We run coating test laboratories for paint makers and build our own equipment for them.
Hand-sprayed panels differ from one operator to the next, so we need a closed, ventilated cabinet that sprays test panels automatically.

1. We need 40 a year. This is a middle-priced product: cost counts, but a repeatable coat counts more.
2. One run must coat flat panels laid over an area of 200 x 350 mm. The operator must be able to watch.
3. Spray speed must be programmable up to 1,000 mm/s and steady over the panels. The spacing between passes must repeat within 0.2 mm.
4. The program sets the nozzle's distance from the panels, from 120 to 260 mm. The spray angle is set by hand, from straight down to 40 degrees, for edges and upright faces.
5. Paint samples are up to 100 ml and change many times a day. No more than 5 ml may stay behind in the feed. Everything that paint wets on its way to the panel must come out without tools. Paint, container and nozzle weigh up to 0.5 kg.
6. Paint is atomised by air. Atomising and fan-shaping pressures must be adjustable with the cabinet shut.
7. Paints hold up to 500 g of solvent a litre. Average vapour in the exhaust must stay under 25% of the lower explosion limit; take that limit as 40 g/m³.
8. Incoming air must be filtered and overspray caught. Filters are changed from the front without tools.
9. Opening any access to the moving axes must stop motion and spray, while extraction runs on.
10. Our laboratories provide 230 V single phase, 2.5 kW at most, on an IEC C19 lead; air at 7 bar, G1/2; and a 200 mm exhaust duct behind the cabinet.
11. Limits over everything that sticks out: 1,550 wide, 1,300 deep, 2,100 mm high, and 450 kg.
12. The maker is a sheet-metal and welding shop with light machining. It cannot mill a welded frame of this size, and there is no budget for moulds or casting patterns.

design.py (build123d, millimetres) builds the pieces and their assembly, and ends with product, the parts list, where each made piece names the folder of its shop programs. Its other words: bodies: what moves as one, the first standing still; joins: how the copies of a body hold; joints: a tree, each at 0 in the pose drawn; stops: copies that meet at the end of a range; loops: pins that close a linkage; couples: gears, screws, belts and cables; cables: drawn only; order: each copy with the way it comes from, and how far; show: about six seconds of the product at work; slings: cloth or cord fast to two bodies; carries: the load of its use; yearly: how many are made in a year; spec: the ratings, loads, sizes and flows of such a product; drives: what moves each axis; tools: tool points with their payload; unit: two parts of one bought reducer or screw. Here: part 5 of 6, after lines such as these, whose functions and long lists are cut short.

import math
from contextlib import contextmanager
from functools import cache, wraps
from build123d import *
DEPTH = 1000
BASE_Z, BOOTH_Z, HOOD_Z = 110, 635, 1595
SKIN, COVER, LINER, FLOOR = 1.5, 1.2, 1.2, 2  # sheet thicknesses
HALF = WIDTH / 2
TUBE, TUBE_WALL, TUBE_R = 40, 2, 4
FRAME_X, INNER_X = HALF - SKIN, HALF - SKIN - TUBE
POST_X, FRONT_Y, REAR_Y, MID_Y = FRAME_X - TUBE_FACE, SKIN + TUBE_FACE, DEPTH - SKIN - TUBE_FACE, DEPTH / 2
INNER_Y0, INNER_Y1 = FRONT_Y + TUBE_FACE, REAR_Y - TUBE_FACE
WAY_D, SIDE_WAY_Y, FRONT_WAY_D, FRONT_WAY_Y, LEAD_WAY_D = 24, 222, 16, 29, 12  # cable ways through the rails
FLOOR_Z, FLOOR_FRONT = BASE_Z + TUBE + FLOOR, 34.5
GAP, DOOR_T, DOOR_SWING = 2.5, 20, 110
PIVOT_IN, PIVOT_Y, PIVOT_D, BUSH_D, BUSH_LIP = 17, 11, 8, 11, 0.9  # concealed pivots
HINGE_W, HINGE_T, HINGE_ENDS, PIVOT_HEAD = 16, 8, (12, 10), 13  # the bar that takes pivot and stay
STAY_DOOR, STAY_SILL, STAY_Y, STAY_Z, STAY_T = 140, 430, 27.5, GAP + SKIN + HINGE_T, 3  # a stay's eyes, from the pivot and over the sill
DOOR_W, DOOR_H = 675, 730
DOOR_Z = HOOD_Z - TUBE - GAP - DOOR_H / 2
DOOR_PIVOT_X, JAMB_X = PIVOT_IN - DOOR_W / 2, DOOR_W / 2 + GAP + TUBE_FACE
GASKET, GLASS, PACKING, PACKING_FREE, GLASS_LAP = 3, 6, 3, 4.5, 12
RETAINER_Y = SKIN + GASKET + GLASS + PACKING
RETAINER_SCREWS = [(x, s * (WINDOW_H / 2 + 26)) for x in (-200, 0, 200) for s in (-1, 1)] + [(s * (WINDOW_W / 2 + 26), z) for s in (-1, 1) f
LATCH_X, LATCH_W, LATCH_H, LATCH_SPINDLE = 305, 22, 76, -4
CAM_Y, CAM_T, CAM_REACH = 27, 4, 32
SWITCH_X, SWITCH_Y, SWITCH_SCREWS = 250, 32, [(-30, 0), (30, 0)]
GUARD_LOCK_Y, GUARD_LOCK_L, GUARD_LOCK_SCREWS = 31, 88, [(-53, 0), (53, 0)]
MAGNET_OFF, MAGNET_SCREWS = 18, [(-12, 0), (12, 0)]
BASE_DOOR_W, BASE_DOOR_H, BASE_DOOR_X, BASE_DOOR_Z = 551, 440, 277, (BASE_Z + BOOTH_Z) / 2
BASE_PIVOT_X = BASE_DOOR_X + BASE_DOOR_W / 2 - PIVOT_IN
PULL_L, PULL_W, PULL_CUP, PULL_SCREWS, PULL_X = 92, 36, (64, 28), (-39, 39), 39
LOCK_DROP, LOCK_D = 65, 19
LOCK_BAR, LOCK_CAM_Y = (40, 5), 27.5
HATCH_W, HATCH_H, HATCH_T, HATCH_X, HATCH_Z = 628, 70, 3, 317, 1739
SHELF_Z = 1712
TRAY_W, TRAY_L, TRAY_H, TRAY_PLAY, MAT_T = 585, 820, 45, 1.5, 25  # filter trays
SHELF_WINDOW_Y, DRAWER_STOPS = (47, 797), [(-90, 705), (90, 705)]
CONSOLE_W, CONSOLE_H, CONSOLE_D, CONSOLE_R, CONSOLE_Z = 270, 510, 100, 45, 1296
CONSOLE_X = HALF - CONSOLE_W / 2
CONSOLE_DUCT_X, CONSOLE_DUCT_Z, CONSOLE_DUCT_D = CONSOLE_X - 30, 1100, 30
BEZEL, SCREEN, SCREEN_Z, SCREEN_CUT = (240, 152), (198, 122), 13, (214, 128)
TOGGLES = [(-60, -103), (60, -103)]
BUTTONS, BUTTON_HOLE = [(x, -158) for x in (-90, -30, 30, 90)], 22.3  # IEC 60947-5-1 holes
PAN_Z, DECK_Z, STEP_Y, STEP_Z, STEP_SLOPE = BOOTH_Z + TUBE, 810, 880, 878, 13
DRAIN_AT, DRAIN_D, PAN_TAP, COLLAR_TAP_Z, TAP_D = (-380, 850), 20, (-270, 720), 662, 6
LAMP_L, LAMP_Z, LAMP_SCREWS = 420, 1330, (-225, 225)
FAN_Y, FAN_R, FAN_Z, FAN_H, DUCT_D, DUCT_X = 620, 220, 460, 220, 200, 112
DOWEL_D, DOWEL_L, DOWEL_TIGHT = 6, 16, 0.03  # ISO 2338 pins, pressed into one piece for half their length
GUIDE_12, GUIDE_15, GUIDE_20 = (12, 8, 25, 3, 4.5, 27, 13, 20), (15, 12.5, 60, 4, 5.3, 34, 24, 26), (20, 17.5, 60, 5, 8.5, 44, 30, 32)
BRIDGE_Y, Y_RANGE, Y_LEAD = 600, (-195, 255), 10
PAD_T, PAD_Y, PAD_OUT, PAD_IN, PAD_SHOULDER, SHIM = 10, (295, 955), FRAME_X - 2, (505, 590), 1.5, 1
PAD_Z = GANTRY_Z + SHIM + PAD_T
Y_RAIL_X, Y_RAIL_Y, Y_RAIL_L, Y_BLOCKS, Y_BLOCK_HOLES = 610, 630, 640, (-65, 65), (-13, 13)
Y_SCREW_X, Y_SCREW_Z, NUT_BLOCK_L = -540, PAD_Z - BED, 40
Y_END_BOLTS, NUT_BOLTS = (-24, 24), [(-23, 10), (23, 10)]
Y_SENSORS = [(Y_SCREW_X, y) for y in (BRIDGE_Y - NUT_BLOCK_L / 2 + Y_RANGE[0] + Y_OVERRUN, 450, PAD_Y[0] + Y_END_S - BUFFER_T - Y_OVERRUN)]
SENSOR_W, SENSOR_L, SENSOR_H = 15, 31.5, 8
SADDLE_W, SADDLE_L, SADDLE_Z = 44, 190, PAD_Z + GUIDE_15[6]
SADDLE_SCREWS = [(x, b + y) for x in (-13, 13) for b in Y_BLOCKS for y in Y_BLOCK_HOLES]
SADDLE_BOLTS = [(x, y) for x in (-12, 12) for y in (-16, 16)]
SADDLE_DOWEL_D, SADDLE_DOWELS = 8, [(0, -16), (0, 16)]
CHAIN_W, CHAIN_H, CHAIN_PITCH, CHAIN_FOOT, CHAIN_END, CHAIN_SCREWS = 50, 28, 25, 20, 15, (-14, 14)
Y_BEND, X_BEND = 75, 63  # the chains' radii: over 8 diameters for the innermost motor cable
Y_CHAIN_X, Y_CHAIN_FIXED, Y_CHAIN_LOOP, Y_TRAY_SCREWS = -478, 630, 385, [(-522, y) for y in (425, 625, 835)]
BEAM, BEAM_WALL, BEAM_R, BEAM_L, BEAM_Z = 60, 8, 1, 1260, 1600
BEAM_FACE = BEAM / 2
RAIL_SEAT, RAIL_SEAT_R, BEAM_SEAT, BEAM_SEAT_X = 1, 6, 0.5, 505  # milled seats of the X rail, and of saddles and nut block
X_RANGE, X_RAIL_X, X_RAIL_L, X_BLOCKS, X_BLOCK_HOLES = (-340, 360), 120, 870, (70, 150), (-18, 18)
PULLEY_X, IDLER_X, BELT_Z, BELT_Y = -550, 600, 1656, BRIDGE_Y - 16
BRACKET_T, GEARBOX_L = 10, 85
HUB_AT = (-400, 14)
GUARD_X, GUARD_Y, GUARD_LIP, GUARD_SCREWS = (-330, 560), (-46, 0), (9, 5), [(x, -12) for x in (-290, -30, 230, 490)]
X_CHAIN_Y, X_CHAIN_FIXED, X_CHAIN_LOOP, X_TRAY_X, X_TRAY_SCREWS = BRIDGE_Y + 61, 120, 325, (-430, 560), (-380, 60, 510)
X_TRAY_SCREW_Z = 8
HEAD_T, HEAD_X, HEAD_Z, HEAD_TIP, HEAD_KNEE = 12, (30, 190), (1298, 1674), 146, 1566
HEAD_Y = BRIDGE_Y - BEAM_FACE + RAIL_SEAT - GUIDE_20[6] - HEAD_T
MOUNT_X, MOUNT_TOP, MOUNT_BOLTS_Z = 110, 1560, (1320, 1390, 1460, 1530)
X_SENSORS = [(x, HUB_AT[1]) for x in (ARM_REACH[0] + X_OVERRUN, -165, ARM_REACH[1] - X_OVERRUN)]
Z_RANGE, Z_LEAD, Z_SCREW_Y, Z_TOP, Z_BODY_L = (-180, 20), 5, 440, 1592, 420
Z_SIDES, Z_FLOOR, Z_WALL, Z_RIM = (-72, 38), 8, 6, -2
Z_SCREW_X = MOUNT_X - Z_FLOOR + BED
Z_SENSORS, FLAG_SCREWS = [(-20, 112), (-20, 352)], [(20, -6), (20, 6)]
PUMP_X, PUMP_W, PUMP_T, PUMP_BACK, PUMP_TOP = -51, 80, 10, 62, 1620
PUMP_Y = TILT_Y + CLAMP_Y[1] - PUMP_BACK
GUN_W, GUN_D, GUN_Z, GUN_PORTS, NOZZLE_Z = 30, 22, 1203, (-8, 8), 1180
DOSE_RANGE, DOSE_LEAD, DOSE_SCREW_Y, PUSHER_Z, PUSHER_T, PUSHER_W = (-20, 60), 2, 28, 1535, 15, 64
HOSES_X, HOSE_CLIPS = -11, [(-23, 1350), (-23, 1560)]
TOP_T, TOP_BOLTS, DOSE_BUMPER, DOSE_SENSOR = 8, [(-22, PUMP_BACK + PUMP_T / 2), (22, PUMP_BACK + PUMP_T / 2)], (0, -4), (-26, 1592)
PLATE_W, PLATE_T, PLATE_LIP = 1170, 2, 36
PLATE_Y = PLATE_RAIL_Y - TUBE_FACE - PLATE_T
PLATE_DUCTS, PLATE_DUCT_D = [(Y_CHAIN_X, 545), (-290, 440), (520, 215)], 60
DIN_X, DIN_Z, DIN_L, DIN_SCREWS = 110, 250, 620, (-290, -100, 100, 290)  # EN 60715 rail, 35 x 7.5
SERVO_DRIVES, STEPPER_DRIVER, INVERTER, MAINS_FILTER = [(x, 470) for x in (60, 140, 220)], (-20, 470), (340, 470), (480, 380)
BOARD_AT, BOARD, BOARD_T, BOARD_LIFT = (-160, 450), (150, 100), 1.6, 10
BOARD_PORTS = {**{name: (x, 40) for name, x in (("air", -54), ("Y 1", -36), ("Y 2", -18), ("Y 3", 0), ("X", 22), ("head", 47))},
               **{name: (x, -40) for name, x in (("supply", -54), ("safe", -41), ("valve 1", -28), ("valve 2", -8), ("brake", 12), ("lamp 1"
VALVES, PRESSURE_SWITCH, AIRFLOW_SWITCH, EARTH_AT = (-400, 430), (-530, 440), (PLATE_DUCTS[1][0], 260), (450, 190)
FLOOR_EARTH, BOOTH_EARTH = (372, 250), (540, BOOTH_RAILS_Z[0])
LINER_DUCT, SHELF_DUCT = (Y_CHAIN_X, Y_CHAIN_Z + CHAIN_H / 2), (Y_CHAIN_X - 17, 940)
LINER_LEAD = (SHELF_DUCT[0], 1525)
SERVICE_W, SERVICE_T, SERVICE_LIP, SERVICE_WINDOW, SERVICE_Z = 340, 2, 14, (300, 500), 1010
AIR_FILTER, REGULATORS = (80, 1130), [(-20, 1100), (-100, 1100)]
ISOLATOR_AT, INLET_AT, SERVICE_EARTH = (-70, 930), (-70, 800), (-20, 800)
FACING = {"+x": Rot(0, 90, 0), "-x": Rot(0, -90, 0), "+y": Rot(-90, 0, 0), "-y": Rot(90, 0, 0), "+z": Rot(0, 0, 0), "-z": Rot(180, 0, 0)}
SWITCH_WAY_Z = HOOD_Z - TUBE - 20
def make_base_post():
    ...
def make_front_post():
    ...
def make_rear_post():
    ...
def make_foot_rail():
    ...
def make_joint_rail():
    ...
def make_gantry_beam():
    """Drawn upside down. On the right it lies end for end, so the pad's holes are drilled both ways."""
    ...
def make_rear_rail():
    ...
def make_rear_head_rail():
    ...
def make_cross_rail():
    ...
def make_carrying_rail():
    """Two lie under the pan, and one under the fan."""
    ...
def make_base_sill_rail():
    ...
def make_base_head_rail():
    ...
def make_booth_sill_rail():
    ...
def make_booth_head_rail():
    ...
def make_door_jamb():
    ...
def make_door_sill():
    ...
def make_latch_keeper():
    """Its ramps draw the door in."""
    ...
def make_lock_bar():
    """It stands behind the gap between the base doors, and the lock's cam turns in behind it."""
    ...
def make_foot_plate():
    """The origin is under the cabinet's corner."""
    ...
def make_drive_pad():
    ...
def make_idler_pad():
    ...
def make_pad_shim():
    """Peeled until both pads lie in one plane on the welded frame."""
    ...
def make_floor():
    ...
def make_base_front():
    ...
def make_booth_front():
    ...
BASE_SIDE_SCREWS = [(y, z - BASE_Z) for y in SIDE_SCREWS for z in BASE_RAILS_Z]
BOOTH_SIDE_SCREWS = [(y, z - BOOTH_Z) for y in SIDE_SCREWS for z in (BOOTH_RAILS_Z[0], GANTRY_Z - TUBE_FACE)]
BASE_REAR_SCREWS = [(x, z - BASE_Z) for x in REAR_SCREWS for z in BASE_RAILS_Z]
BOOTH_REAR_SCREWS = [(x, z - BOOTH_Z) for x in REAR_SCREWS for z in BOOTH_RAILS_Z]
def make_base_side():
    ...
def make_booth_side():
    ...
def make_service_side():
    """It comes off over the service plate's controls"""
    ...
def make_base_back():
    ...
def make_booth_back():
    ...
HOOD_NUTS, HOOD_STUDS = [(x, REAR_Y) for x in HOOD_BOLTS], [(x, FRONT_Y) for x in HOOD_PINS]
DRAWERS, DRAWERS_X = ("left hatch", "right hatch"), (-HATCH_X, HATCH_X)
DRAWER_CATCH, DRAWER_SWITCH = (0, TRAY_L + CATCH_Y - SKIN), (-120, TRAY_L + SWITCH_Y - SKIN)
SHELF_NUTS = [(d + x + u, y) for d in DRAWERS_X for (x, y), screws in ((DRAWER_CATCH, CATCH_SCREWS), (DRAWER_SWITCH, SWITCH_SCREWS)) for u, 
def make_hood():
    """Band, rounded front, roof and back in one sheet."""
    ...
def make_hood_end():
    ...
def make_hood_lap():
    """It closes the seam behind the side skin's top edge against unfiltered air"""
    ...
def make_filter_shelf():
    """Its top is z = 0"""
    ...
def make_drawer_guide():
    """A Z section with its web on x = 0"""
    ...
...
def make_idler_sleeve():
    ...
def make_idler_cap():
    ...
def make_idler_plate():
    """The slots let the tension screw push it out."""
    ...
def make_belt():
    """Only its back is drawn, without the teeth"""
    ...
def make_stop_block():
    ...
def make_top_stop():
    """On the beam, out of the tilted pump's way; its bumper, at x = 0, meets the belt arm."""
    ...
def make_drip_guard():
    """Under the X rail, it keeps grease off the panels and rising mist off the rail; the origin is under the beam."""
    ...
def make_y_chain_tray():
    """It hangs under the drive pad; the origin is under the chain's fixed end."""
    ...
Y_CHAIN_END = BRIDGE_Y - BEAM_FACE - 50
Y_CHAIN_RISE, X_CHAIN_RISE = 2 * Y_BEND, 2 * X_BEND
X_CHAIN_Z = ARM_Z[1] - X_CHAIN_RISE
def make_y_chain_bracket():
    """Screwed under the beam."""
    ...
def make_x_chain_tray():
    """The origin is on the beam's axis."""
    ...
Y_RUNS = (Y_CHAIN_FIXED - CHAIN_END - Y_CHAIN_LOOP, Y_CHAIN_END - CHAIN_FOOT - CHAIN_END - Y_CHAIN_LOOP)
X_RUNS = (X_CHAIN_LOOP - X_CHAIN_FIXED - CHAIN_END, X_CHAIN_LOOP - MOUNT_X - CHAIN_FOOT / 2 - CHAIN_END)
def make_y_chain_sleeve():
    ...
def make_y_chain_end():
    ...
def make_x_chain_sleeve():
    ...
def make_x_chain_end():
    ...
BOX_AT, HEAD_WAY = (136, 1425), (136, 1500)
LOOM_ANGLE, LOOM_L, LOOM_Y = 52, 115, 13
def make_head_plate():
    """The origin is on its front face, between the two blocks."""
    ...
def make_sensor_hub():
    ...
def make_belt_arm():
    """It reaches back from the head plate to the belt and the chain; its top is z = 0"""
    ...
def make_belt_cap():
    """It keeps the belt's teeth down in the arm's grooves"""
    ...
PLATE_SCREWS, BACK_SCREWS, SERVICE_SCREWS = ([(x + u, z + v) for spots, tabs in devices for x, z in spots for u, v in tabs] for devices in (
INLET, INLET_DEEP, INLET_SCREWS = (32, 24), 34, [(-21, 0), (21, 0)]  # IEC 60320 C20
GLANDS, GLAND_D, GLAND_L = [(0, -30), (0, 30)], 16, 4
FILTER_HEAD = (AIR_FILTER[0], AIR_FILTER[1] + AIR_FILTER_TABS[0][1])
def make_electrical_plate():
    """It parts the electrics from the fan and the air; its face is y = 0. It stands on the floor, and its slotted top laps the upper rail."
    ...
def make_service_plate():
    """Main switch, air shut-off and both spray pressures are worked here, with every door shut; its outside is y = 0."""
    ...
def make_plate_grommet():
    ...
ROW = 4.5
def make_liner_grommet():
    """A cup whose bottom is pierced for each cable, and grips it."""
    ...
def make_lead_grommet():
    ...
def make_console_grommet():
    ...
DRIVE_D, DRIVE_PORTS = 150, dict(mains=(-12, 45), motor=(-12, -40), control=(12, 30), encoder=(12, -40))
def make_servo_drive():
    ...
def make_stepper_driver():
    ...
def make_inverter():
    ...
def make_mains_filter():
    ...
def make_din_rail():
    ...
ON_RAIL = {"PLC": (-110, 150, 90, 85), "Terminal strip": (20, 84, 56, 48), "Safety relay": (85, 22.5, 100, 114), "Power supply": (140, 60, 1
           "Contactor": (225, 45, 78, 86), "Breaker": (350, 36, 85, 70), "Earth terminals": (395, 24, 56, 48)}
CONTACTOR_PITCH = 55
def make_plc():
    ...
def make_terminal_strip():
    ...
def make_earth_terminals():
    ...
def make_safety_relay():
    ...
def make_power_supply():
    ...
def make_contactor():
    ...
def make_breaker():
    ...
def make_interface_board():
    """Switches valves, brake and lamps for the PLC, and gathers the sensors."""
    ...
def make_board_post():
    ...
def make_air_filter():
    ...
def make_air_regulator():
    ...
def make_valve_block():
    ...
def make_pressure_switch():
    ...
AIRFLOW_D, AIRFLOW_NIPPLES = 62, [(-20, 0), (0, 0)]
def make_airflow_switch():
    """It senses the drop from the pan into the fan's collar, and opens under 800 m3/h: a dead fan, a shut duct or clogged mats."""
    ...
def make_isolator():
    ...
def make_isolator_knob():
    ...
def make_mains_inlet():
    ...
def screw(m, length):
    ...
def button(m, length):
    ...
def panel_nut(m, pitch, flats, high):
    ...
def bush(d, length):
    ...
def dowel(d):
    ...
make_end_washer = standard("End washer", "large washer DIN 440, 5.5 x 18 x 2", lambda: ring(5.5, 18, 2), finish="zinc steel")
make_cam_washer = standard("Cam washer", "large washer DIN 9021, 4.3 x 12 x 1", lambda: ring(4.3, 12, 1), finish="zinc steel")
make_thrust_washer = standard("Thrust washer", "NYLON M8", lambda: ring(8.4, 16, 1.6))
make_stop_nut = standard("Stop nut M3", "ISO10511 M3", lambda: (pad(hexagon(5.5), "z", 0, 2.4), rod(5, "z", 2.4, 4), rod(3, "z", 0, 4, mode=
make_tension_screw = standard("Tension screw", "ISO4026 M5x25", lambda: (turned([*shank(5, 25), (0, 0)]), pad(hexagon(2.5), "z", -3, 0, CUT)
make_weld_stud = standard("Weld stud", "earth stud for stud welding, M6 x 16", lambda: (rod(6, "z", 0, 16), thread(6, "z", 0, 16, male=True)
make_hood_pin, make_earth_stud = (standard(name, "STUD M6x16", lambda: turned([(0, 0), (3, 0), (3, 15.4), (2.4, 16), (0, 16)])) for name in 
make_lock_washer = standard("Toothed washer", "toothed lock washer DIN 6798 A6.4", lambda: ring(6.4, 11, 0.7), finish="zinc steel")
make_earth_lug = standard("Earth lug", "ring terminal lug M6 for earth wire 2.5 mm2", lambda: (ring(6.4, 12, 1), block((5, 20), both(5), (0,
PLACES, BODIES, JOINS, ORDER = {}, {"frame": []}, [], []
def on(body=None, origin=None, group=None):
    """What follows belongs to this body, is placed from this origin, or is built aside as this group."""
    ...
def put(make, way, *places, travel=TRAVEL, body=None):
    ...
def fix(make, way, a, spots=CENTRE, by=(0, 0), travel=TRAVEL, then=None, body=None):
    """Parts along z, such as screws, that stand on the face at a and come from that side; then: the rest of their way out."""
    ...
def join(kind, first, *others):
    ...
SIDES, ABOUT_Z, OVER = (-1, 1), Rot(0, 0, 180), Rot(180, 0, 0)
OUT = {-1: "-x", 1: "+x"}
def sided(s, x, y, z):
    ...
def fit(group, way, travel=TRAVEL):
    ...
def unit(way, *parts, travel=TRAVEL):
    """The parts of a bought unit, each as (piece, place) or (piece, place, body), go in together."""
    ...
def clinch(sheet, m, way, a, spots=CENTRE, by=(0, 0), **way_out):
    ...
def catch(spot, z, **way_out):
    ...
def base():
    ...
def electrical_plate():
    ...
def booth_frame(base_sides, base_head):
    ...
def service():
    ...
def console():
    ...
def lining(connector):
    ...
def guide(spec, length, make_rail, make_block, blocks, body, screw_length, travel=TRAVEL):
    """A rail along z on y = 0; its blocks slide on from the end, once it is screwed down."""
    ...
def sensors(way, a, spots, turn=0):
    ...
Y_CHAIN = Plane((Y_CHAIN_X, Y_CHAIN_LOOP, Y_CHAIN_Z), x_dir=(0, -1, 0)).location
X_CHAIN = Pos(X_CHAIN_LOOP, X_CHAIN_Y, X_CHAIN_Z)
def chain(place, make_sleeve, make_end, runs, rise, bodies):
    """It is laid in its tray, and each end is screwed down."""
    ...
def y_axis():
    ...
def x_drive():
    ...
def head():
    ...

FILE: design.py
def bridge():
    under = BEAM_Z - BEAM_FACE
    with on("bridge", group="bridge"):
        beam = put(make_bridge_beam, "+z", Pos(0, BRIDGE_Y, BEAM_Z))
        join("snap", fix(bush(WAY_D, BEAM), "-y", BRIDGE_Y - BEAM_FACE, BEAM_DUCTS, (0, BEAM_Z)), beam)
        for s in SIDES:
            with on(group=f"saddle {OUT[s]}", origin=Pos(s * Y_RAIL_X, BRIDGE_Y, SADDLE_Z)):
                saddle = put(make_saddle, "+z")
                join("press", fix(dowel(SADDLE_DOWEL_D), "+z", SADDLE_H - DOWEL_L / 2, SADDLE_DOWELS), saddle)
            fit(f"saddle {OUT[s]}", "-z")
            fix(screw(6, 30), "-z", SADDLE_Z + 13, SADDLE_BOLTS, (s * Y_RAIL_X, BRIDGE_Y))
        with on(origin=Plane((X_RAIL_X, BRIDGE_Y - BEAM_FACE + RAIL_SEAT, BEAM_Z), x_dir=(0, 0, 1), z_dir=(1, 0, 0)).location):
            guide(GUIDE_20, X_RAIL_L, make_x_rail, make_x_block, [x - X_RAIL_X for x in X_BLOCKS], "head", 16)
        put(make_drip_guard, "-z", Pos(0, BRIDGE_Y, under))
        fix(button(5, 10), "-z", under - LINER, GUARD_SCREWS, (0, BRIDGE_Y))
        sensors("+z", BEAM_Z + BEAM_FACE, [(x, BRIDGE_Y + y) for x, y in X_SENSORS], -90)
        hub = (HUB_AT[0], BRIDGE_Y + HUB_AT[1])
        put(make_sensor_hub, "+z", Pos(*hub, BEAM_Z + BEAM_FACE) * Rot(0, 0, 90) * Rot(90, 0, 0))
        fix(screw(4, 10), "+z", BEAM_Z + BEAM_FACE + 4, [(x, 0) for x in BOX_SCREWS], hub)
        with on(group="X chain tray"):
            clinch(put(make_x_chain_tray, "+z", Pos(0, BRIDGE_Y, BEAM_Z)), 4, "-z", X_CHAIN_Z - FLOOR, [(X_CHAIN_FIXED - CHAIN_FOOT / 2, X_CHAIN_Y + y) for y in CHAIN_SCREWS])
        fit("X chain tray", "+y")
        fix(button(5, 10), "+y", BRIDGE_Y + BEAM_FACE + FLOOR, [(x, BEAM_Z + X_TRAY_SCREW_Z) for x in X_TRAY_SCREWS])
        with on(group="Y chain bracket"):
            clinch(put(make_y_chain_bracket, "+z", Pos(Y_CHAIN_X, BRIDGE_Y, under)), 4, "-z", under - 3, [(Y_CHAIN_X + x, Y_CHAIN_END - CHAIN_FOOT / 2) for x in CHAIN_SCREWS])
        fit("Y chain bracket", "-z")
        fix(button(5, 10), "-z", under - 3, [(Y_CHAIN_X + x, BRIDGE_Y - 10) for x in CHAIN_SCREWS])
        x_drive()
        head()
        chain(X_CHAIN, make_x_chain_sleeve, make_x_chain_end, X_RUNS, X_CHAIN_RISE, ("bridge", "head"))
    fit("bridge", "+z", 480)
    with on("bridge"):
        fix(screw(4, 20), "+z", SADDLE_Z + 15, [(s * Y_RAIL_X + x, BRIDGE_Y + y) for s in SIDES for x, y in SADDLE_SCREWS], travel=160)
        fix(screw(6, 70), "+z", BEAM_Z + BEAM_FACE, NUT_BOLTS, (Y_SCREW_X, BRIDGE_Y))
    chain(Y_CHAIN, make_y_chain_sleeve, make_y_chain_end, Y_RUNS, Y_CHAIN_RISE, ("frame", "bridge"))


def pull(x, y, z, t, upright):
    put(make_pull, "-y", Pos(x, y, z) * Rot(0, 90 * upright * (1 if x > 0 else -1), 0))
    fix(make_stop_nut, "+y", y + t, [(x, z + s) if upright else (x + s, z) for s in PULL_SCREWS])


def switch_magnet(sheet, y, spot, make=make_switch_magnet, grip=3.8):
    """On two bushes, 2.5 from its switch; the guard lock's tongue is held in the same way."""
    top = y + RETAINER_Y - SKIN
    join("weld", fix(make_weld_bush, "+y", y, MAGNET_SCREWS, spot), sheet)  # stud welded
    fix(make, "+y", top, [spot])
    fix(screw(4, 10), "+y", top + grip, MAGNET_SCREWS, spot)


def hood():
    with on(group="hood"):
        shell = put(make_hood, "+z", Pos(0, 0, HOOD_Z))
        clinch(shell, 6, "+z", HOOD_Z + SKIN, HOOD_NUTS)
        join("press", fix(make_hood_pin, "-z", HOOD_Z + SKIN, HOOD_STUDS), shell)  # they locate the front
        with on(group="shelf"):
            shelf = put(make_filter_shelf, "+z", Pos(0, 0, SHELF_Z))
            guides = [Pos(x, 0, 0) * sided(s, TRAY_W / 2 + TRAY_PLAY, TRAY_L / 2 + 10, SHELF_Z) for x in DRAWERS_X for s in SIDES]
            join("weld", put(make_drawer_guide, "+z", *guides), shelf)  # spot welded
            clinch(shelf, 4, "-z", SHELF_Z - SKIN, SHELF_NUTS)
        fit("shelf", "+x", 1300)
        join("weld", shelf, shell)
        for s in SIDES:
            end = put(make_hood_end, OUT[s], Pos(s * (HALF - SKIN / 2), 0, HOOD_Z))
            join("weld", end, shell, shelf)  # TIG welded and ground
            join("weld", put(make_hood_lap, "-z", Pos(s * (FRAME_X - SKIN / 2), MID_Y, HOOD_Z)), end)  # spot welded
        by_the_window = [(0, -200, 0), (0, 0, -250)]
        for x in DRAWERS_X:
            catch((x + DRAWER_CATCH[0], DRAWER_CATCH[1]), SHELF_Z, travel=60, then=by_the_window)
            spot = (x + DRAWER_SWITCH[0], DRAWER_SWITCH[1])
            put(make_door_switch, [(0, 0, 60), *by_the_window], Pos(*spot, SHELF_Z) * OVER)
            fix(screw(4, 16), "+z", SHELF_Z + 12, SWITCH_SCREWS, spot, travel=60, then=by_the_window)
        join("snap", fix(bush(LEAD_WAY_D, SKIN), "-z", SHELF_Z - SKIN, [SHELF_DUCT], travel=140), shelf)
    fit("hood", "+z", 150)
    fix(screw(6, 10), "-z", HOOD_Z - TUBE_WALL, HOOD_NUTS, travel=90)
    for x, name in zip(DRAWERS_X, DRAWERS):
        with on(name, group=name):
            filter_tray = put(make_inlet_tray, "+z", Pos(x, 0, SHELF_Z))
            clinch(filter_tray, 4, "+z", SHELF_Z + SKIN, DRAWER_STOPS, (x, 0))
            join("weld", put(make_hatch, "-y", Pos(x, -HATCH_T, HATCH_Z)), filter_tray)
            switch_magnet(filter_tray, TRAY_L, (x + DRAWER_SWITCH[0], SHELF_Z + MAGNET_OFF))
            pull(x, -HATCH_T, HATCH_Z, HATCH_T, False)
            join("rests", put(make_inlet_mat, "+z", Pos(x, 0, SHELF_Z + SKIN)), filter_tray)
        fit(name, "-y", 870)
        fix(screw(4, 6), "-z", SHELF_Z, DRAWER_STOPS, (x, 0), travel=170, then=[(1100, 0, 0)], body=name)


def hinge_bars(leaf, x, z, high):
    join("weld", put(make_hinge_bar, "+y", *[Pos(x, PIVOT_Y, z + s * (high / 2 - SKIN - HINGE_T / 2)) * Rot(0, 0, 180 * (x > 0)) for s in SIDES]), leaf)


def stay_eyes(x):
    """On the sill and on the door, for a door that turns about x."""
    return (x - math.copysign(STAY_SILL, x), STAY_Y), (x - math.copysign(STAY_DOOR, x), PIVOT_Y)


def stay_place(x, sill_z):
    on_sill, on_door = stay_eyes(x)
    return Plane((*on_sill, sill_z + STAY_Z), x_dir=Vector(on_door) - Vector(on_sill))


def hang(name, x, z, high, way_out):
    """The door rests on a nylon washer, with play at the top. Its screws go in from inside."""
    sill_z = z - high / 2 - GAP
    fix(make_thrust_washer, "+z", sill_z + BUSH_LIP, by=(x, PIVOT_Y))
    fit(name, "-y")
    for s, way in ((-1, "+z"), (1, "-z")):
        fix(make_pivot_screw, way, z + s * (high / 2 - SKIN - HINGE_T), by=(x, PIVOT_Y), travel=90, then=[(0, 80, 0), way_out], body=name)
    place = stay_place(x, sill_z).location
    unit([(0, 80, 0), way_out], (make_stay_sleeve, place, name + " stay"), (make_stay_bar, place, name + " stay bar"))
    for eye, body in zip(stay_eyes(x), ("frame", name)):
        fix(make_stay_screw, "+z", sill_z + STAY_Z, by=eye, travel=12, then=[(0, 80, 0), way_out], body=body)


def cam_on(place, deep, body):
    with on(body, place):
        put(make_cam, "-z", Pos(0, 0, -deep))
        fix(make_cam_washer, "-z", -deep - CAM_T)
        fix(screw(4, 8), "-z", -deep - CAM_T - 1)


LATCH_AT = Pos(LATCH_X, 0, DOOR_Z) * FACING["-y"]
LOCK_AT = Pos(PULL_X, 0, BASE_DOOR_Z - LOCK_DROP) * FACING["-y"]


def booth_door():
    at = lambda y: Pos(0, y, DOOR_Z)
    with on("booth door", group="booth door"):
        leaf = put(make_booth_door, "+y", at(0))
        join("weld", fix(make_weld_bush, "+y", SKIN, RETAINER_SCREWS, (0, DOOR_Z)), leaf)  # stud welded
        hinge_bars(leaf, DOOR_PIVOT_X, DOOR_Z, DOOR_H)
        switch_magnet(leaf, SKIN, (SWITCH_X, HOOD_Z - TUBE - MAGNET_OFF), make_lock_tongue, 1.8)
        gasket = put(make_window_gasket, "+y", at(SKIN))
        glass = put(make_window, "+y", at(SKIN + GASKET))
        join("glue", gasket, leaf, glass)  # self-adhesive
        packing = put(make_window_packing, "+y", at(RETAINER_Y - PACKING_FREE))
        retainer = put(make_window_retainer, "+y", at(RETAINER_Y))
        join("glue", packing, retainer)  # self-adhesive
        fix(button(4, 8), "+y", RETAINER_Y + SKIN, RETAINER_SCREWS, (0, DOOR_Z))
        join("glue", put(make_door_seal, "+y", at(RETAINER_Y + SKIN)), retainer)
        axle = Pos(0, LATCH_SPINDLE, 0)
        with on(origin=LATCH_AT):
            unit("+z", (make_latch_body,), (make_latch_button,), (make_latch_handle, axle, "latch"))
            put(make_latch_clamp, "-z")
            fix(screw(4, 10), "-z", -22, [(0, 22)])
    hang("booth door", DOOR_PIVOT_X, DOOR_Z, DOOR_H, (0, 0, 800))
    cam_on(LATCH_AT * axle, CAM_Y, "latch")


def base_doors():
    for s, make, name in ((-1, make_left_door, "left door"), (1, make_right_door, "right door")):
        with on(name, group=name):
            leaf = put(make, "+y", Pos(s * BASE_DOOR_X, 0, BASE_DOOR_Z))
            hinge_bars(leaf, s * BASE_PIVOT_X, BASE_DOOR_Z, BASE_DOOR_H)
            if s < 0:
                join("weld", put(make_door_strip, "+y", Pos(0, DOOR_T, BASE_DOOR_Z)), leaf)
            else:
                with on(origin=LOCK_AT):
                    unit("+z", (make_lock_body,), (make_lock_plug, Location(), "lock"))
                    fix(panel_nut(LOCK_D, 1, 22, 4), "-z", -SKIN)
            pull(s * PULL_X, 0, BASE_DOOR_Z, SKIN, True)
        hang(name, s * BASE_PIVOT_X, BASE_DOOR_Z, BASE_DOOR_H, (s * 700, 0, 0))
    cam_on(LOCK_AT * ABOUT_Z, LOCK_CAM_Y, "lock")


def skins():
    outer = DEPTH - SKIN + COVER
    for makes, z, spots in (((make_base_side, make_base_side), BASE_Z, BASE_SIDE_SCREWS), ((make_booth_side, make_service_side), BOOTH_Z, BOOTH_SIDE_SCREWS)):
        for s, make in zip(SIDES, makes):
            put(make, OUT[s], Pos(s * (FRAME_X + COVER / 2), MID_Y, z), travel=120)
            fix(button(5, 12), OUT[s], s * (FRAME_X + COVER), spots, (MID_Y, z))
    put(make_base_back, "+y", Pos(0, outer - COVER / 2, BASE_Z), travel=120)
    put(make_booth_back, "+y", Pos(0, outer - COVER / 2, BOOTH_Z))
    fix(button(5, 12), "+y", outer, BASE_REAR_SCREWS, (0, BASE_Z))
    fix(button(5, 12), "+y", outer, BOOTH_REAR_SCREWS, (0, BOOTH_Z))


*base_top, fan_connector = base()
electrical_plate()
booth_frame(*base_top)
service()
console()
booth_door()
lining(fan_connector)
for stage in (y_axis, bridge, hood, base_doors, skins):
    stage()


def copies(make):
    return [place * make() for place in PLACES[make]]

# ---------------------------------------------------------------- cables and hoses
CABLES = []
MAINS, EARTH, LOW, DATA, POWER, ENCODER, AIR = "grey rubber", "#9bc22a rubber", "#20409a rubber", "black rubber", "#e0701a rubber", "#55585c rubber", "#3a8fd9 plastic"


def cable(d, finish, *route):
    """Corners, each bent at three diameters or at its fourth number; a name says which body carries those that follow."""
    body, corners = "frame", []
    for item in route:
        if isinstance(item, str):
            body = item
        else:
            corners.append((body, Vector(*item[:3]), item[3] if len(item) > 3 else 3.05 * d))
    ways = [(b[1] - a[1]).normalized() for a, b in zip(corners, corners[1:])]
    points = [(*corners[0][:2], ways[0])]
    for (body, at, r), before, after in zip(corners[1:], ways, ways[1:]):
        reach = r * math.tan(math.radians(before.get_angle(after)) / 2)
        points += [(body, at - before * reach, before), (body, at + after * reach, after)]
    points.append((*corners[-1][:2], ways[-1]))
    apart = [b for a, b in zip(points, points[1:]) if (b[1] - a[1]).length > 1]
    CABLES.append({"d": d, "finish": finish, "through": [[on, [round(v, 1) for v in at], [round(v, 3) for v in way]] for on, at, way in points[:1] + apart]})


# Terminals on the electrical plate
def port(spot, deep, x=0, z=0):
    return spot[0] + x, PLATE_Y - deep, spot[1] + z


def behind(spot, deep, x=0, z=0):
    return port(spot, -PLATE_T - deep, x, z)


def outside(spot, out, y=0, z=0):
    """On the service plate."""
    return FRAME_X + out, MID_Y + spot[0] + y, spot[1] + z


def ledge(name, side, x=0, z=0):
    at, _, high, deep = ON_RAIL[name]
    return port((at, DIN_Z), deep, x, side * 0.375 * high + z)


def drive(axis, socket, z=0):
    x, up = DRIVE_PORTS[socket]
    return port(SERVO_DRIVES["YXZ".index(axis)], DRIVE_D + 10, x, up + z)


def board(name):
    return port(BOARD_AT, BOARD_LIFT + BOARD_T + 9, *BOARD_PORTS[name])


def lead(a, y, z):
    """From a terminal out to the depth y, and up or down to the height z."""
    return [a, (a[0], y, a[2]), (a[0], y, z)]


def wire(d, finish, a, b, y, z=None):
    """From terminal to terminal in front of the plate, by way of the height z."""
    cable(d, finish, *(lead(a, y, z) + lead(b, y, z)[::-1] if z else [a, (a[0], y, a[2]), (b[0], y, b[2]), b]))


# Mains, all in 3 x 1.5 mm2
(DUCT_X0, DUCT_Z0), MAINS_X, MAINS_Y, INSIDE = PLATE_DUCTS[2], POST_X + 1.5, SIDE_WAY_Y - 5, 4 - INLET_DEEP
(_, GLAND_IN), (_, GLAND_OUT) = GLANDS
cable(8, MAINS, outside(INLET_AT, INSIDE, 0, INLET[1] / 2), outside(ISOLATOR_AT, INSIDE, 0, GLAND_IN), outside(ISOLATOR_AT, -GLAND_L, 0, GLAND_IN))
cable(8, MAINS, outside(ISOLATOR_AT, -GLAND_L, 0, GLAND_OUT), outside(ISOLATOR_AT, INSIDE, 0, GLAND_OUT), outside(ISOLATOR_AT, INSIDE, -80, GLAND_OUT), (MAINS_X, MAINS_Y, ISOLATOR_AT[1] + GLAND_OUT),
      (MAINS_X, MAINS_Y, DUCT_Z0), (ON_RAIL["Breaker"][0], MAINS_Y, DUCT_Z0 + 3), ledge("Breaker", -1))
SERVICE_LUG, PLATE_LUG, EARTH_Y = outside(SERVICE_EARTH, -SERVICE_T - 5.7, 16), port(EARTH_AT, 5.7, 16), SIDE_WAY_Y + 6
cable(4, EARTH, outside(INLET_AT, INSIDE, INLET[0] / 2), outside(SERVICE_EARTH, INSIDE, 16), SERVICE_LUG)
cable(4, EARTH, outside(INLET_AT, INSIDE, -INLET[0] / 2), (MAINS_X, EARTH_Y, INLET_AT[1]), (MAINS_X, EARTH_Y, 175), (PLATE_LUG[0], 285, PLATE_LUG[2]), PLATE_LUG)
x, _, z = terminal = ledge("Earth terminals", -1, -7)
cable(4, EARTH, terminal, (x, FLOOR_EARTH[1], z), (FLOOR_EARTH[0] + 16, FLOOR_EARTH[1], FLOOR_Z + 5.7))
BOOTH_LUG = (BOOTH_EARTH[0] + 16, INNER_Y1 - 5.7, BOOTH_EARTH[1])
cable(4, EARTH, *lead(ledge("Earth terminals", -1, 7), 255, DUCT_Z0 - 20), (DUCT_X0 + 12, 255, DUCT_Z0 - 20), (DUCT_X0 + 12, 915, DUCT_Z0 - 20), (BOOTH_LUG[0], 915, BOOTH_LUG[2]), BOOTH_LUG)
wire(8, MAINS, ledge("Breaker", 1), port(MAINS_FILTER, 55, 0, -34), 232)
for x, to, y, z in ((-12, ledge("Contactor", 1, CONTACTOR_PITCH), 215, 335), (0, ledge("Power supply", 1, 15), 183, 350), (12, port(INVERTER, 140, 15, -52), 160, 362)):
    wire(8, MAINS, port(MAINS_FILTER, 55, x, 34), to, y, z)
wire(8, MAINS, ledge("Contactor", -1, CONTACTOR_PITCH), ledge("Contactor", -1), 218)
wire(8, MAINS, ledge("Contactor", 1), drive("Z", "mains", -9), 128)
for first, second in ("ZX", "XY"):
    wire(8, MAINS, drive(first, "mains", 9), drive(second, "mains", -9), 143)
FAN_BOX = (0, FAN_Y - 112, (FLOOR_Z + FAN_Z - FAN_H / 2) / 2)
cable(7, POWER, *lead(port(INVERTER, 140, -15, -52), 160, DUCT_Z0 + 13), (DUCT_X0 + 10, 160, DUCT_Z0 + 13), (DUCT_X0 + 10, 440, DUCT_Z0 + 13), (0, 440, FAN_BOX[2]), FAN_BOX)

# 24 V and control
wire(5, LOW, ledge("Power supply", -1), ledge("Terminal strip", -1, 30), 190, 170)
wire(4, LOW, ledge("Terminal strip", -1, -30), ledge("PLC", -1, 55), 225, 180)
wire(4, LOW, ledge("Terminal strip", -1, 10), ledge("Safety relay", -1, -6), 200, 180)
wire(4, LOW, ledge("Terminal strip", 1, -30), board("supply"), 262, 345)
wire(4, LOW, ledge("Terminal strip", 1, 0), ledge("Contactor", 1, CONTACTOR_PITCH - 15), 206, 324)
wire(4, LOW, ledge("Contactor", -1, CONTACTOR_PITCH - 15, -7), ledge("Contactor", -1, -15, -7), 229)
wire(4, LOW, ledge("Contactor", 1, -15), port(STEPPER_DRIVER, 85, 0, -36), 224, 332)
wire(4, LOW, ledge("Contactor", 1, -15, 6), board("safe"), 230, 355)
wire(4, DATA, ledge("Safety relay", 1, 0, 8), drive("Y", "control", -13), 108)
for first, second, z in (("Y", "X", -7), ("X", "Z", -13)):
    wire(4, DATA, drive(first, "control", z), drive(second, "control", z), 157)
for x, k in ((-4, 0), (4, 1)):
    wire(3, LOW, ledge("Safety relay", 1, x), ledge("Contactor", 1, 15 + k * CONTACTOR_PITCH), 198 - 5 * k, 322)
wire(3, LOW, ledge("Safety relay", -1, 0), ledge("PLC", -1, 35), 195, 168)
wire(6, DATA, ledge("PLC", 1, -50), board("PLC"), 222, 335)
wire(4, DATA, ledge("PLC", 1, 65), port(STEPPER_DRIVER, 85, 0, 24), 218)
for k, to in enumerate([drive(axis, "control") for axis in "YXZ"] + [port(INVERTER, 140, 0, -52)]):
    wire(5, DATA, ledge("PLC", 1, 45 - 15 * k), to, 100 - 6 * k, 355)

# Through the plate to the valves and both pressure switches
LEAD_X, LEAD_Z = PLATE_DUCTS[1]
for name, to, front, back, v in (("valve 1", behind(VALVES, 56, 20, 30), 255, 402, -5), ("valve 2", behind(VALVES, 56, -20, 30), 250, 408, 0), ("air", behind(PRESSURE_SWITCH, 36), 282, 414, 12)):
    x, _, z = board(name)
    cable(3, LOW, board(name), (x, front, z), (LEAD_X, front, LEAD_Z + v), (LEAD_X, back, LEAD_Z + v), (to[0], back, to[2]), to)
(x, _, z), to = (start := ledge("Safety relay", -1, -6, 8)), behind(AIRFLOW_SWITCH, 25, 0, 40)
cable(4, DATA, start, (x, 182, z), (LEAD_X, 182, z), (LEAD_X, 182, LEAD_Z - 15), (LEAD_X, to[1], LEAD_Z - 15), to)

# Air: from the filter to the regulators outside, then down behind the side liner
for spot, out, z in zip(REGULATORS, (32, 36), (-5, 5)):
    cable(8, AIR, outside(FILTER_HEAD, out, -28, z), outside((spot[0], FILTER_HEAD[1]), out, 0, z), outside(spot, out, 0, 28))
for d, spot, to, u, v, low in ((6, REGULATORS[0], behind(VALVES, 14, 28, 25), 0.5, -6, 562), (6, REGULATORS[1], behind(VALVES, 14, -12, 25), -6.5, 0, 572), (4, FILTER_HEAD, behind(PRESSURE_SWITCH, 14, 0, 16), 0.5, 6, 580)):
    (_, y, z), x, way_y = outside(spot, 0), POST_X + u, DEPTH - SIDE_WAY_Y + v
    cable(d, AIR, outside(spot, 0), (x, y, z), (x, way_y, z), (x, way_y, low), (x, to[1], low), (*to[:2], low), to)

# The airflow switch's tubes, to the pan and to its collar
x, y, z = nipple = behind(AIRFLOW_SWITCH, AIRFLOW_D, -AIRFLOW_NIPPLES[0][0])
cable(6, "clear", nipple, (x, 925, z), (PAN_TAP[0], 925, PAN_TAP[1]), (PAN_TAP[0], PAN_REAR + TAP_L, PAN_TAP[1]))
x, y, z = nipple = behind(AIRFLOW_SWITCH, AIRFLOW_D)
cable(6, "clear", nipple, (x, FAN_Y, z), (x, FAN_Y, COLLAR_TAP_Z), (-DUCT_D / 2 - TAP_L, FAN_Y, COLLAR_TAP_Z))

# Console and guard lock, up through the front rails
CONSOLE_BACK, (BUTTON_X, BUTTON_Z) = 42 - CONSOLE_D, ([CONSOLE_X + x for x, _ in BUTTONS], CONSOLE_Z + BUTTONS[0][1])


def riser(a, y, u):
    return [*lead(a, y, 565), (CONSOLE_DUCT_X + u, y, 565), (CONSOLE_DUCT_X + u, FRONT_WAY_Y, 565)]


for d, a, y, u, (right, up), (x, z) in ((6, ledge("PLC", 1, -30), 76, -13.5, (-5, 4), (CONSOLE_X, CONSOLE_Z + SCREEN_Z - 45)), (6, ledge("PLC", 1, -15), 68, -6.5, (-2, -6), (BUTTON_X[1], BUTTON_Z)),
                                        (5, ledge("Safety relay", 1, 8), 84, 7, (6, 1), (BUTTON_X[3], BUTTON_Z))):
    way_x, way_z, y_in = CONSOLE_DUCT_X + right, CONSOLE_DUCT_Z + up, -28 + u / 2
    cable(d, DATA, *riser(a, y, u), (CONSOLE_DUCT_X + u, FRONT_WAY_Y, DECK_Z), (way_x, FRONT_WAY_Y, way_z), (way_x, y_in, way_z), (x, y_in, z), (x, CONSOLE_BACK, z))
for first, second, z in ((1, 0, 4), (1, 2, 7), (3, 2, -8)):
    wire(3, LOW, (BUTTON_X[first], CONSOLE_BACK, BUTTON_Z + z), (BUTTON_X[second], CONSOLE_BACK, BUTTON_Z + z), CONSOLE_BACK + 12)
for (x, z), button_x in zip(TOGGLES, BUTTON_X[::2]):
    wire(3, LOW, (button_x, CONSOLE_BACK, BUTTON_Z - 4), (CONSOLE_X + x, 18 - CONSOLE_D, CONSOLE_Z + z), CONSOLE_BACK + 17)
cable(4, DATA, *riser(ledge("Safety relay", 1, -8), 60, 13), (CONSOLE_DUCT_X + 13, FRONT_WAY_Y, SWITCH_WAY_Z), (SWITCH_X + GUARD_LOCK_L / 2, FRONT_WAY_Y, SWITCH_WAY_Z))


# Lamps, Y motor and Y sensors, up behind the side liners
def side_way(a, y, z, s, u, v):
    x = s * (POST_X + u)
    return [*lead(a, y, z), (s * (POST_X - 70), y, z), (s * (POST_X - 40), SIDE_WAY_Y + v, z), (x, SIDE_WAY_Y + v, z)]


for s, name in zip(SIDES, ("lamp 1", "lamp 2")):
    u, x = -6.5 * s, s * (POST_X + 6.5)
    cable(5, LOW, *side_way(board(name), 236, 575, s, u, 0), (s * (POST_X + u), SIDE_WAY_Y, LAMP_Z - 60), (x, MID_Y, LAMP_Z - 60), (x, MID_Y, LAMP_Z), (s * (INNER_X - LINER + 10), MID_Y, LAMP_Z))
for d, finish, socket, plug, y, v in ((7, POWER, "motor", POWER_PLUG, 127, 6), (6, ENCODER, "encoder", ENCODER_PLUG, 136, -7)):
    cable(d, finish, *side_way(drive("Y", socket), y, 566, -1, 0, v), (-POST_X, SIDE_WAY_Y + v, Y_SCREW_Z), (Y_SCREW_X - plug[0], PAD_Y[0] + plug[2], Y_SCREW_Z))
for k, (x, y) in enumerate(Y_SENSORS):
    v, lane_x, z = 4 * k - 4, x - 35 - 4 * k, PAD_Z + 2
    cable(3, DATA, *side_way(board(f"Y {k + 1}"), 214 + 4 * k, 582, -1, -6.5, v), (6.5 - POST_X, SIDE_WAY_Y + v, z), (lane_x, SIDE_WAY_Y + v, z), (lane_x, y, z), (x - SENSOR_L / 2, y, z))

# The trunk: through the plate, up behind the rear liner, round the Y chain, through the beam, round the X chain
TRUNK_Z, Y_RUN_Z, X_RUN_Z = PLATE_DUCTS[0][1], LINER_DUCT[1], X_CHAIN_Z + CHAIN_H / 2
BEAM_DUCT_Z = BEAM_Z + BEAM_DUCTS[0][1]
TRUNK = [("frame", (Y_CHAIN_X, y, z), 40) for y, z in ((PLATE_Y, TRUNK_Z), (925, TRUNK_Z), (925, 780), (REAR_Y, 850), (REAR_Y, Y_RUN_Z))] + [
    ("frame", (Y_CHAIN_X, Y_CHAIN_LOOP - Y_BEND, Y_RUN_Z), Y_BEND), ("bridge", (Y_CHAIN_X, Y_CHAIN_LOOP - Y_BEND, Y_RUN_Z + Y_CHAIN_RISE), Y_BEND),
    ("bridge", (Y_CHAIN_X, Y_CHAIN_END, Y_RUN_Z + Y_CHAIN_RISE), 60), ("bridge", (Y_CHAIN_X, BRIDGE_Y - 42, BEAM_DUCT_Z), 60), ("bridge", (Y_CHAIN_X, X_CHAIN_Y, BEAM_DUCT_Z), 33),
    ("bridge", (-400, X_CHAIN_Y, BEAM_DUCT_Z), 60), ("bridge", (-350, X_CHAIN_Y, X_RUN_Z), 60), ("bridge", (X_CHAIN_LOOP + X_BEND, X_CHAIN_Y, X_RUN_Z), X_BEND),
    ("head", (X_CHAIN_LOOP + X_BEND, X_CHAIN_Y, X_RUN_Z + X_CHAIN_RISE), X_BEND), ("head", (MOUNT_X, X_CHAIN_Y, X_RUN_Z + X_CHAIN_RISE), 0)]
TO_X_MOTOR, TO_BRIDGE = 6, 9


def trunk(u, v, corners=len(TRUNK) - 2):
    """One lane of the trunk, u to the right of its middle and v above it in the Y chain's lower run."""
    aside, route = Vector(u, 0, -v), []
    for (_, a, _), (body, b, r), (_, c, _) in zip(TRUNK, TRUNK[1:corners + 1], TRUNK[2:]):
        before, after = (Vector(b) - Vector(a)).normalized(), (Vector(c) - Vector(b)).normalized()
        inward = (after - before * after.dot(before)).normalized()
        slide_on = -aside.dot(after) / (1 + before.dot(after))
        route += [body, (*(Vector(b) + aside + before * slide_on), r - aside.dot(inward))]
        aside += (before + after) * slide_on
    return route


def feed(a, y, u, v):
    return [*lead(a, y, TRUNK_Z - v), (Y_CHAIN_X + u, y, TRUNK_Z - v)]


def exit_at(x, u, v):
    """Where a lane turns to the front, behind the X chain's moving end."""
    return x, X_CHAIN_Y - u, X_RUN_Z + X_CHAIN_RISE + v


# Drawer switches, in series, and down beside the trunk to the safety relay
(LEFT_SWITCH, RIGHT_SWITCH), y, z = [x + DRAWER_SWITCH[0] for x in DRAWERS_X], DRAWER_SWITCH[1], SHELF_Z + 22
cable(4, DATA, (LEFT_SWITCH + 20, y, z), (RIGHT_SWITCH - 20, y, z))
u, v = SHELF_DUCT[0] - Y_CHAIN_X, -13
cable(4, DATA, *lead(ledge("Safety relay", -1, 7), 52, TRUNK_Z - v), (SHELF_DUCT[0], 52, TRUNK_Z - v), *trunk(u, v, 3), (SHELF_DUCT[0], REAR_Y - v, LINER_LEAD[1]), (*SHELF_DUCT, LINER_LEAD[1]), (*SHELF_DUCT, z), (SHELF_DUCT[0], y, z), (LEFT_SWITCH - 20, y, z))

X_MOTOR_Y = BRIDGE_Y - BEAM_FACE - BRACKET_T - GEARBOX_L
for d, finish, socket, plug, y, v, rise_y, x in ((7, POWER, "motor", POWER_PLUG, 110, -ROW, 528, -484), (6, ENCODER, "encoder", ENCODER_PLUG, 151, ROW, 540, -472)):
    end_y = X_MOTOR_Y + plug[2]
    cable(d, finish, *feed(drive("X", socket), y, 0, v), *trunk(0, v, TO_X_MOTOR), (Y_CHAIN_X, rise_y, Y_RUN_Z + Y_CHAIN_RISE - v), (x, rise_y, BELT_Z), (x, end_y, BELT_Z), (PULLEY_X + plug[0], end_y, BELT_Z))

HUB_Y, HUB_Z = BRIDGE_Y + HUB_AT[1], BEAM_Z + BEAM_FACE + 13
cable(5, DATA, *feed(board("X"), 268, 17, -ROW), *trunk(17, -ROW, TO_BRIDGE), (HUB_AT[0], X_CHAIN_Y - 17, BEAM_DUCT_Z + ROW), (HUB_AT[0], X_CHAIN_Y - 17, HUB_Z), (HUB_AT[0], HUB_Y + 12, HUB_Z))
for k, (x, y) in enumerate(X_SENSORS):
    lane_y, z = HUB_Y + 4.5 * k, BEAM_Z + BEAM_FACE + 2
    aside = [(x - 24, HUB_Y, z), (x - 38, HUB_Y + 6 + 4 * k, z), (HUB_AT[0] + 75, HUB_Y + 6 + 4 * k, z)] if k else [(HUB_AT[0] + 75, HUB_Y, z)]
    cable(3, DATA, "bridge", (x - SENSOR_L / 2, BRIDGE_Y + y, z), *aside, (HUB_AT[0] + 45, lane_y, HUB_Z), (HUB_AT[0] + 23, lane_y, HUB_Z))

Z_PLUG_Y, Z_POWER_Z, Z_ENCODER_Z = Z_SCREW_Y + POWER_PLUG[0], Z_TOP - POWER_PLUG[2], Z_TOP - ENCODER_PLUG[2]
x, _, z = corner = exit_at(Z_SCREW_X, 9, ROW)
cable(6, ENCODER, *feed(drive("Z", "encoder"), 144, 9, ROW), *trunk(9, ROW), corner, (x, HEAD_Y + 10, z), (x, HEAD_Y - 22, Z_ENCODER_Z), (x, Z_PLUG_Y, Z_ENCODER_Z))
for d, finish, start, y, u, turn_x, end in ((7, POWER, drive("Z", "motor"), 118, -9, -11, (-4, -6)), (4, LOW, board("brake"), 244, 9, 9, (5, 4))):
    x, _, z = corner = exit_at(Z_SCREW_X + turn_x, u, -ROW)
    plug_x, plug_z = Z_SCREW_X + end[0], Z_POWER_Z + end[1]
    cable(d, finish, *feed(start, y, u, -ROW), *trunk(u, -ROW), corner, (x, HEAD_Y - 19, z), (plug_x, HEAD_Y - 19, plug_z), (plug_x, Z_PLUG_Y, plug_z))

BOX_Y, BOX_TOP = HEAD_Y + HEAD_T + LOOM_Y, BOX_AT[1] + 23
TAIL = [(BOX_AT[0] + s * math.cos(math.radians(LOOM_ANGLE)), BOX_Y, BOX_AT[1] + s * math.sin(math.radians(LOOM_ANGLE))) for s in (LOOM_L + 12, LOOM_L)]
x, _, z = corner = exit_at(88, 17, ROW)
cable(5, DATA, *feed(board("head"), 260, 17, ROW), *trunk(17, ROW), corner, (x, 512, z), (TAIL[0][0], 512, z), (TAIL[0][0], 512, 1575), *TAIL)
for k, (y, s) in enumerate(Z_SENSORS):
    x, front, start, over, way_x = Z_SCREW_X - y, Z_SCREW_Y - Z_SIDES[1] - 3.5, Z_TOP - s + (-1 if k else 1) * SENSOR_L / 2, MOUNT_TOP + 2 + 5 * k, HEAD_WAY[0] - 2 + 4 * k
    foot = Z_TOP - Z_BODY_L + 5
    aside = [(x, front, start - 12), (x - 5, front, foot + 18), (x - 5, front, foot), (x + 14, front, foot), (x + 14, front, over)] if k else [(x, front, over)]
    cable(3, "red rubber", "head", (x, front, start), *aside, (way_x, front, over), (way_x, 512, over), (way_x, 512, HEAD_WAY[1]), (way_x, BOX_Y, HEAD_WAY[1]), (way_x, BOX_Y, BOX_TOP))

# Hanging loops to the pump, for the Z stroke and the tilt
LOOP_Z, PUMP_REAR = 1500, PUMP_Y + PUMP_BACK + PUMP_T
x, _, z = corner = exit_at(-19, -9, ROW)
STEPPER_PLUG = (PUMP_X, PUMP_Y + DOSE_SCREW_Y + 27, PUMP_TOP + TOP_T + 31)
cable(5, DATA, *feed(port(STEPPER_DRIVER, 85, 0, -14), 205, -9, ROW), *trunk(-9, ROW), corner, (x, 505, z), (x, 505, LOOP_Z), "tilt", (PUMP_X, 505, LOOP_Z), (PUMP_X, 505, STEPPER_PLUG[2]), STEPPER_PLUG)
for s, valve, gun in zip(SIDES, (-20, 20), GUN_PORTS):
    x, _, z = corner = exit_at(-32 + 4 * s, -17, s * ROW)
    start, y, down, round_x = behind(VALVES, 14, valve - 8, 25), 521 + 3 * s, PUMP_X + HOSES_X + 3 * s, PUMP_X + s * 43
    cable(4, "clear", start, (*start[:2], 500), (Y_CHAIN_X - 17, 440 + 15 * s, 500), (Y_CHAIN_X - 17, 500 + 15 * s, TRUNK_Z - s * ROW), *trunk(-17, s * ROW), corner, (x, y, z), (x, y, LOOP_Z),
          "tilt", (down, y, LOOP_Z), (down, y, PUMP_TOP + 15), (down, PUMP_REAR + 3, PUMP_TOP + 15, 11.5), (down, PUMP_REAR + 3, GUN_Z), (round_x, PUMP_Y + 40, GUN_Z),
          (round_x, PUMP_Y - 38, GUN_Z), (PUMP_X + gun, PUMP_Y - 38, GUN_Z), (PUMP_X + gun, PUMP_Y - GUN_D / 2 - 4, GUN_Z))
x, y, z = PUMP_X + DOSE_SENSOR[0], PUMP_Y + PUMP_BACK - 3.5, DOSE_SENSOR[1] - SENSOR_L / 2
cable(3, DATA, "tilt", (x, y, z), (x, y, z - 20), (x - 22, y, z - 20), (x - 22, 615, z - 20), "head", (20, 615, z - 20), (20, BOX_Y, z - 20), (BOX_AT[0] - 8, BOX_Y, z - 20), (BOX_AT[0] - 8, BOX_Y, BOX_TOP))


if __name__ == "__main__":
    assembly = Compound(children=[
        *copies(make_foot_rail),  # Foot rail
        *copies(make_cross_rail),  # Cross rail
        *copies(make_base_post),  # Base post
        *copies(make_base_sill_rail),  # Base sill rail
        *copies(make_rear_rail),  # Rear rail
        *copies(make_carrying_rail),  # Carrying rail
        *copies(make_floor),  # Floor
        *copies(make_earth_stud),  # Earth stud
        *copies(make_stay_block),  # Stay block
        *copies(make_joint_rail),  # Joint rail
        *copies(make_base_head_rail),  # Base head rail
        *copies(make_lock_bar),  # Lock bar
        *copies(make_foot_plate),  # Foot plate
        *copies(make_base_front),  # Base front
        *copies(make_lock_washer),  # Toothed washer
        *copies(make_earth_lug),  # Earth lug
        *copies(make_foot),  # Foot
        *copies(make_foot_pad),  # Foot pad
        *copies(make_fan),  # Fan
        *copies(make_fan_impeller),  # Fan impeller
        *copies(make_duct_connector),  # Duct connector
        *copies(make_door_catch),  # Door catch
        *copies(make_pivot_bush),  # Pivot bush
        *copies(make_electrical_plate),  # Electrical plate
        *copies(make_board_post),  # Board post
        *copies(make_plate_grommet),  # Plate grommet
        *copies(make_servo_drive),  # Servo drive
        *copies(make_stepper_driver),  # Stepper driver
        *copies(make_inverter),  # Inverter
        *copies(make_mains_filter),  # Mains filter
        *copies(make_valve_block),  # Valve block
        *copies(make_pressure_switch),  # Pressure switch
        *copies(make_airflow_switch),  # Airflow switch
        *copies(make_din_rail),  # DIN rail
        *copies(make_interface_board),  # Interface board
        *copies(make_plc),  # PLC
        *copies(make_terminal_strip),  # Terminal strip
        *copies(make_safety_relay),  # Safety relay
        *copies(make_power_supply),  # Power supply
        *copies(make_contactor),  # Contactor
        *copies(make_breaker),  # Breaker
        *copies(make_earth_terminals),  # Earth terminals
        *copies(make_front_post),  # Front post
        *copies(make_booth_sill_rail),  # Booth sill rail
        *copies(make_rear_post),  # Rear post
        *copies(make_weld_stud),  # Weld stud
        *copies(make_door_jamb),  # Door jamb
        *copies(make_door_sill),  # Door sill
        *copies(make_gantry_beam),  # Gantry beam
        *copies(make_booth_head_rail),  # Booth head rail
        *copies(make_rear_head_rail),  # Rear head rail
        *copies(make_latch_keeper),  # Latch keeper
        *copies(make_service_plate),  # Service plate
        *copies(make_booth_front),  # Booth front
        *copies(make_guard_lock),  # Guard lock
        *copies(make_door_switch),  # Door switch
        *copies(make_console_grommet),  # Console grommet
        *copies(make_air_filter),  # Air filter
        *copies(make_air_regulator),  # Air regulator
        *copies(make_isolator),  # Isolator
        *copies(make_isolator_knob),  # Isolator knob
        *copies(make_mains_inlet),  # Mains inlet
        *copies(make_stop_nut),  # Stop nut M3
        *copies(make_console_shell),  # Console shell
        *copies(make_console_cheek),  # Console cheek
        *copies(make_touchscreen),  # Touchscreen
        *copies(make_screen_glass),  # Screen glass
        *copies(make_working_button),  # Working button
        *copies(make_working_lens),  # Working lens
        *copies(make_start_button),  # Start button
        *copies(make_start_cap),  # Start cap
        *copies(make_selector),  # Selector
        *copies(make_selector_knob),  # Selector knob
        *copies(make_stop_button),  # Stop button
        *copies(make_stop_mushroom),  # Stop mushroom
        *copies(make_toggle),  # Toggle
        *copies(make_booth_door),  # Booth door
        *copies(make_weld_bush),  # Weld bush
        *copies(make_hinge_bar),  # Hinge bar
        *copies(make_lock_tongue),  # Lock tongue
        *copies(make_switch_magnet),  # Switch magnet
        *copies(make_window_gasket),  # Window gasket
        *copies(make_window),  # Window
        *copies(make_window_packing),  # Window packing
        *copies(make_window_retainer),  # Window retainer
        *copies(make_door_seal),  # Door seal
        *copies(make_latch_body),  # Latch body
        *copies(make_latch_button),  # Latch button
        *copies(make_latch_handle),  # Latch handle
        *copies(make_latch_clamp),  # Latch clamp
        *copies(make_thrust_washer),  # Thrust washer
        *copies(make_pivot_screw),  # Pivot screw
        *copies(make_stay_sleeve),  # Stay sleeve
        *copies(make_stay_bar),  # Stay bar
        *copies(make_stay_screw),  # Stay screw
        *copies(make_cam),  # Cam
        *copies(make_cam_washer),  # Cam washer
        *copies(make_pan),  # Pan
        *copies(make_pan_collar),  # Pan collar
        *copies(make_fan_guard),  # Fan guard
        *copies(make_pressure_tap),  # Pressure tap
        *copies(make_drain_socket),  # Drain socket
        *copies(make_pan_end),  # Pan end
        *copies(make_bearer),  # Bearer
        *copies(make_ledge),  # Ledge
        *copies(make_side_ledge),  # Side ledge
        *copies(make_drain_plug),  # Drain plug
        *copies(make_rear_liner),  # Rear liner
        *copies(make_post_seal),  # Post seal
        *copies(make_cross_seal),  # Cross seal
        *copies(make_front_liner),  # Front liner
        *copies(make_blanking_plug),  # Blanking plug
        *copies(make_side_liner),  # Side liner
        *copies(make_front_bead),  # Front bead
        *copies(make_rear_bead),  # Rear bead
        *copies(make_lamp),  # Lamp
        *copies(make_liner_grommet),  # Liner grommet
        *copies(make_lead_grommet),  # Lead grommet
        *copies(make_exhaust_tray),  # Exhaust tray
        *copies(make_exhaust_mat),  # Exhaust mat
        *copies(make_deck),  # Deck
        *copies(make_grid_stand),  # Grid stand
        *copies(make_panel_grid),  # Panel grid
        *copies(make_test_panel),  # Test panel
        *copies(make_pad_shim),  # Pad shim
        *copies(make_drive_pad),  # Drive pad
        *copies(make_y_rail),  # Y rail
        *copies(make_y_block),  # Y block
        *copies(make_idler_pad),  # Idler pad
        *copies(make_y_chain_tray),  # Y chain tray
        *copies(make_sensor),  # Sensor
        *copies(make_bearing_housing),  # Bearing housing
        *copies(make_pair_outer_ring),  # Pair outer ring
        *copies(make_pair_inner_ring),  # Pair inner ring
        *copies(make_bearing_cap),  # Bearing cap
        *copies(make_buffer_ring),  # Buffer ring
        *copies(make_y_screw),  # Y screw
        *copies(make_y_nut),  # Y nut
        *copies(make_y_nut_block),  # Y nut block
        *copies(make_lock_nut),  # Lock nut
        *copies(make_coupling),  # Coupling
        *copies(make_servo_400),  # Servo 400
        *copies(make_servo_400_rotor),  # Servo 400 rotor
        *copies(make_y_end_block),  # Y end block
        *copies(make_bearing_outer_ring),  # Bearing outer ring
        *copies(make_bearing_inner_ring),  # Bearing inner ring
        *copies(make_bridge_beam),  # Bridge beam
        *copies(make_saddle),  # Saddle
        *copies(make_x_rail),  # X rail
        *copies(make_x_block),  # X block
        *copies(make_drip_guard),  # Drip guard
        *copies(make_sensor_hub),  # Sensor hub
        *copies(make_x_chain_tray),  # X chain tray
        *copies(make_y_chain_bracket),  # Y chain bracket
        *copies(make_gearbox_bracket),  # Gearbox bracket
        *copies(make_gearbox),  # Gearbox
        *copies(make_gearbox_input),  # Gearbox input

        *copies(make_gearbox_output),  # Gearbox output
        *copies(make_drive_pulley),  # Drive pulley
        *copies(make_end_washer),  # End washer
        *copies(make_idler_plate),  # Idler plate
        *copies(make_idler_pulley),  # Idler pulley
        *copies(make_idler_sleeve),  # Idler sleeve
        *copies(make_idler_cap),  # Idler cap
        *copies(make_top_stop),  # Top stop
        *copies(make_bumper),  # Bumper
        *copies(make_stop_block),  # Stop block
        *copies(make_tension_screw),  # Tension screw
        *copies(make_belt),  # Belt
        *copies(make_head_plate),  # Head plate
        *copies(make_belt_arm),  # Belt arm
        *copies(make_belt_cap),  # Belt cap
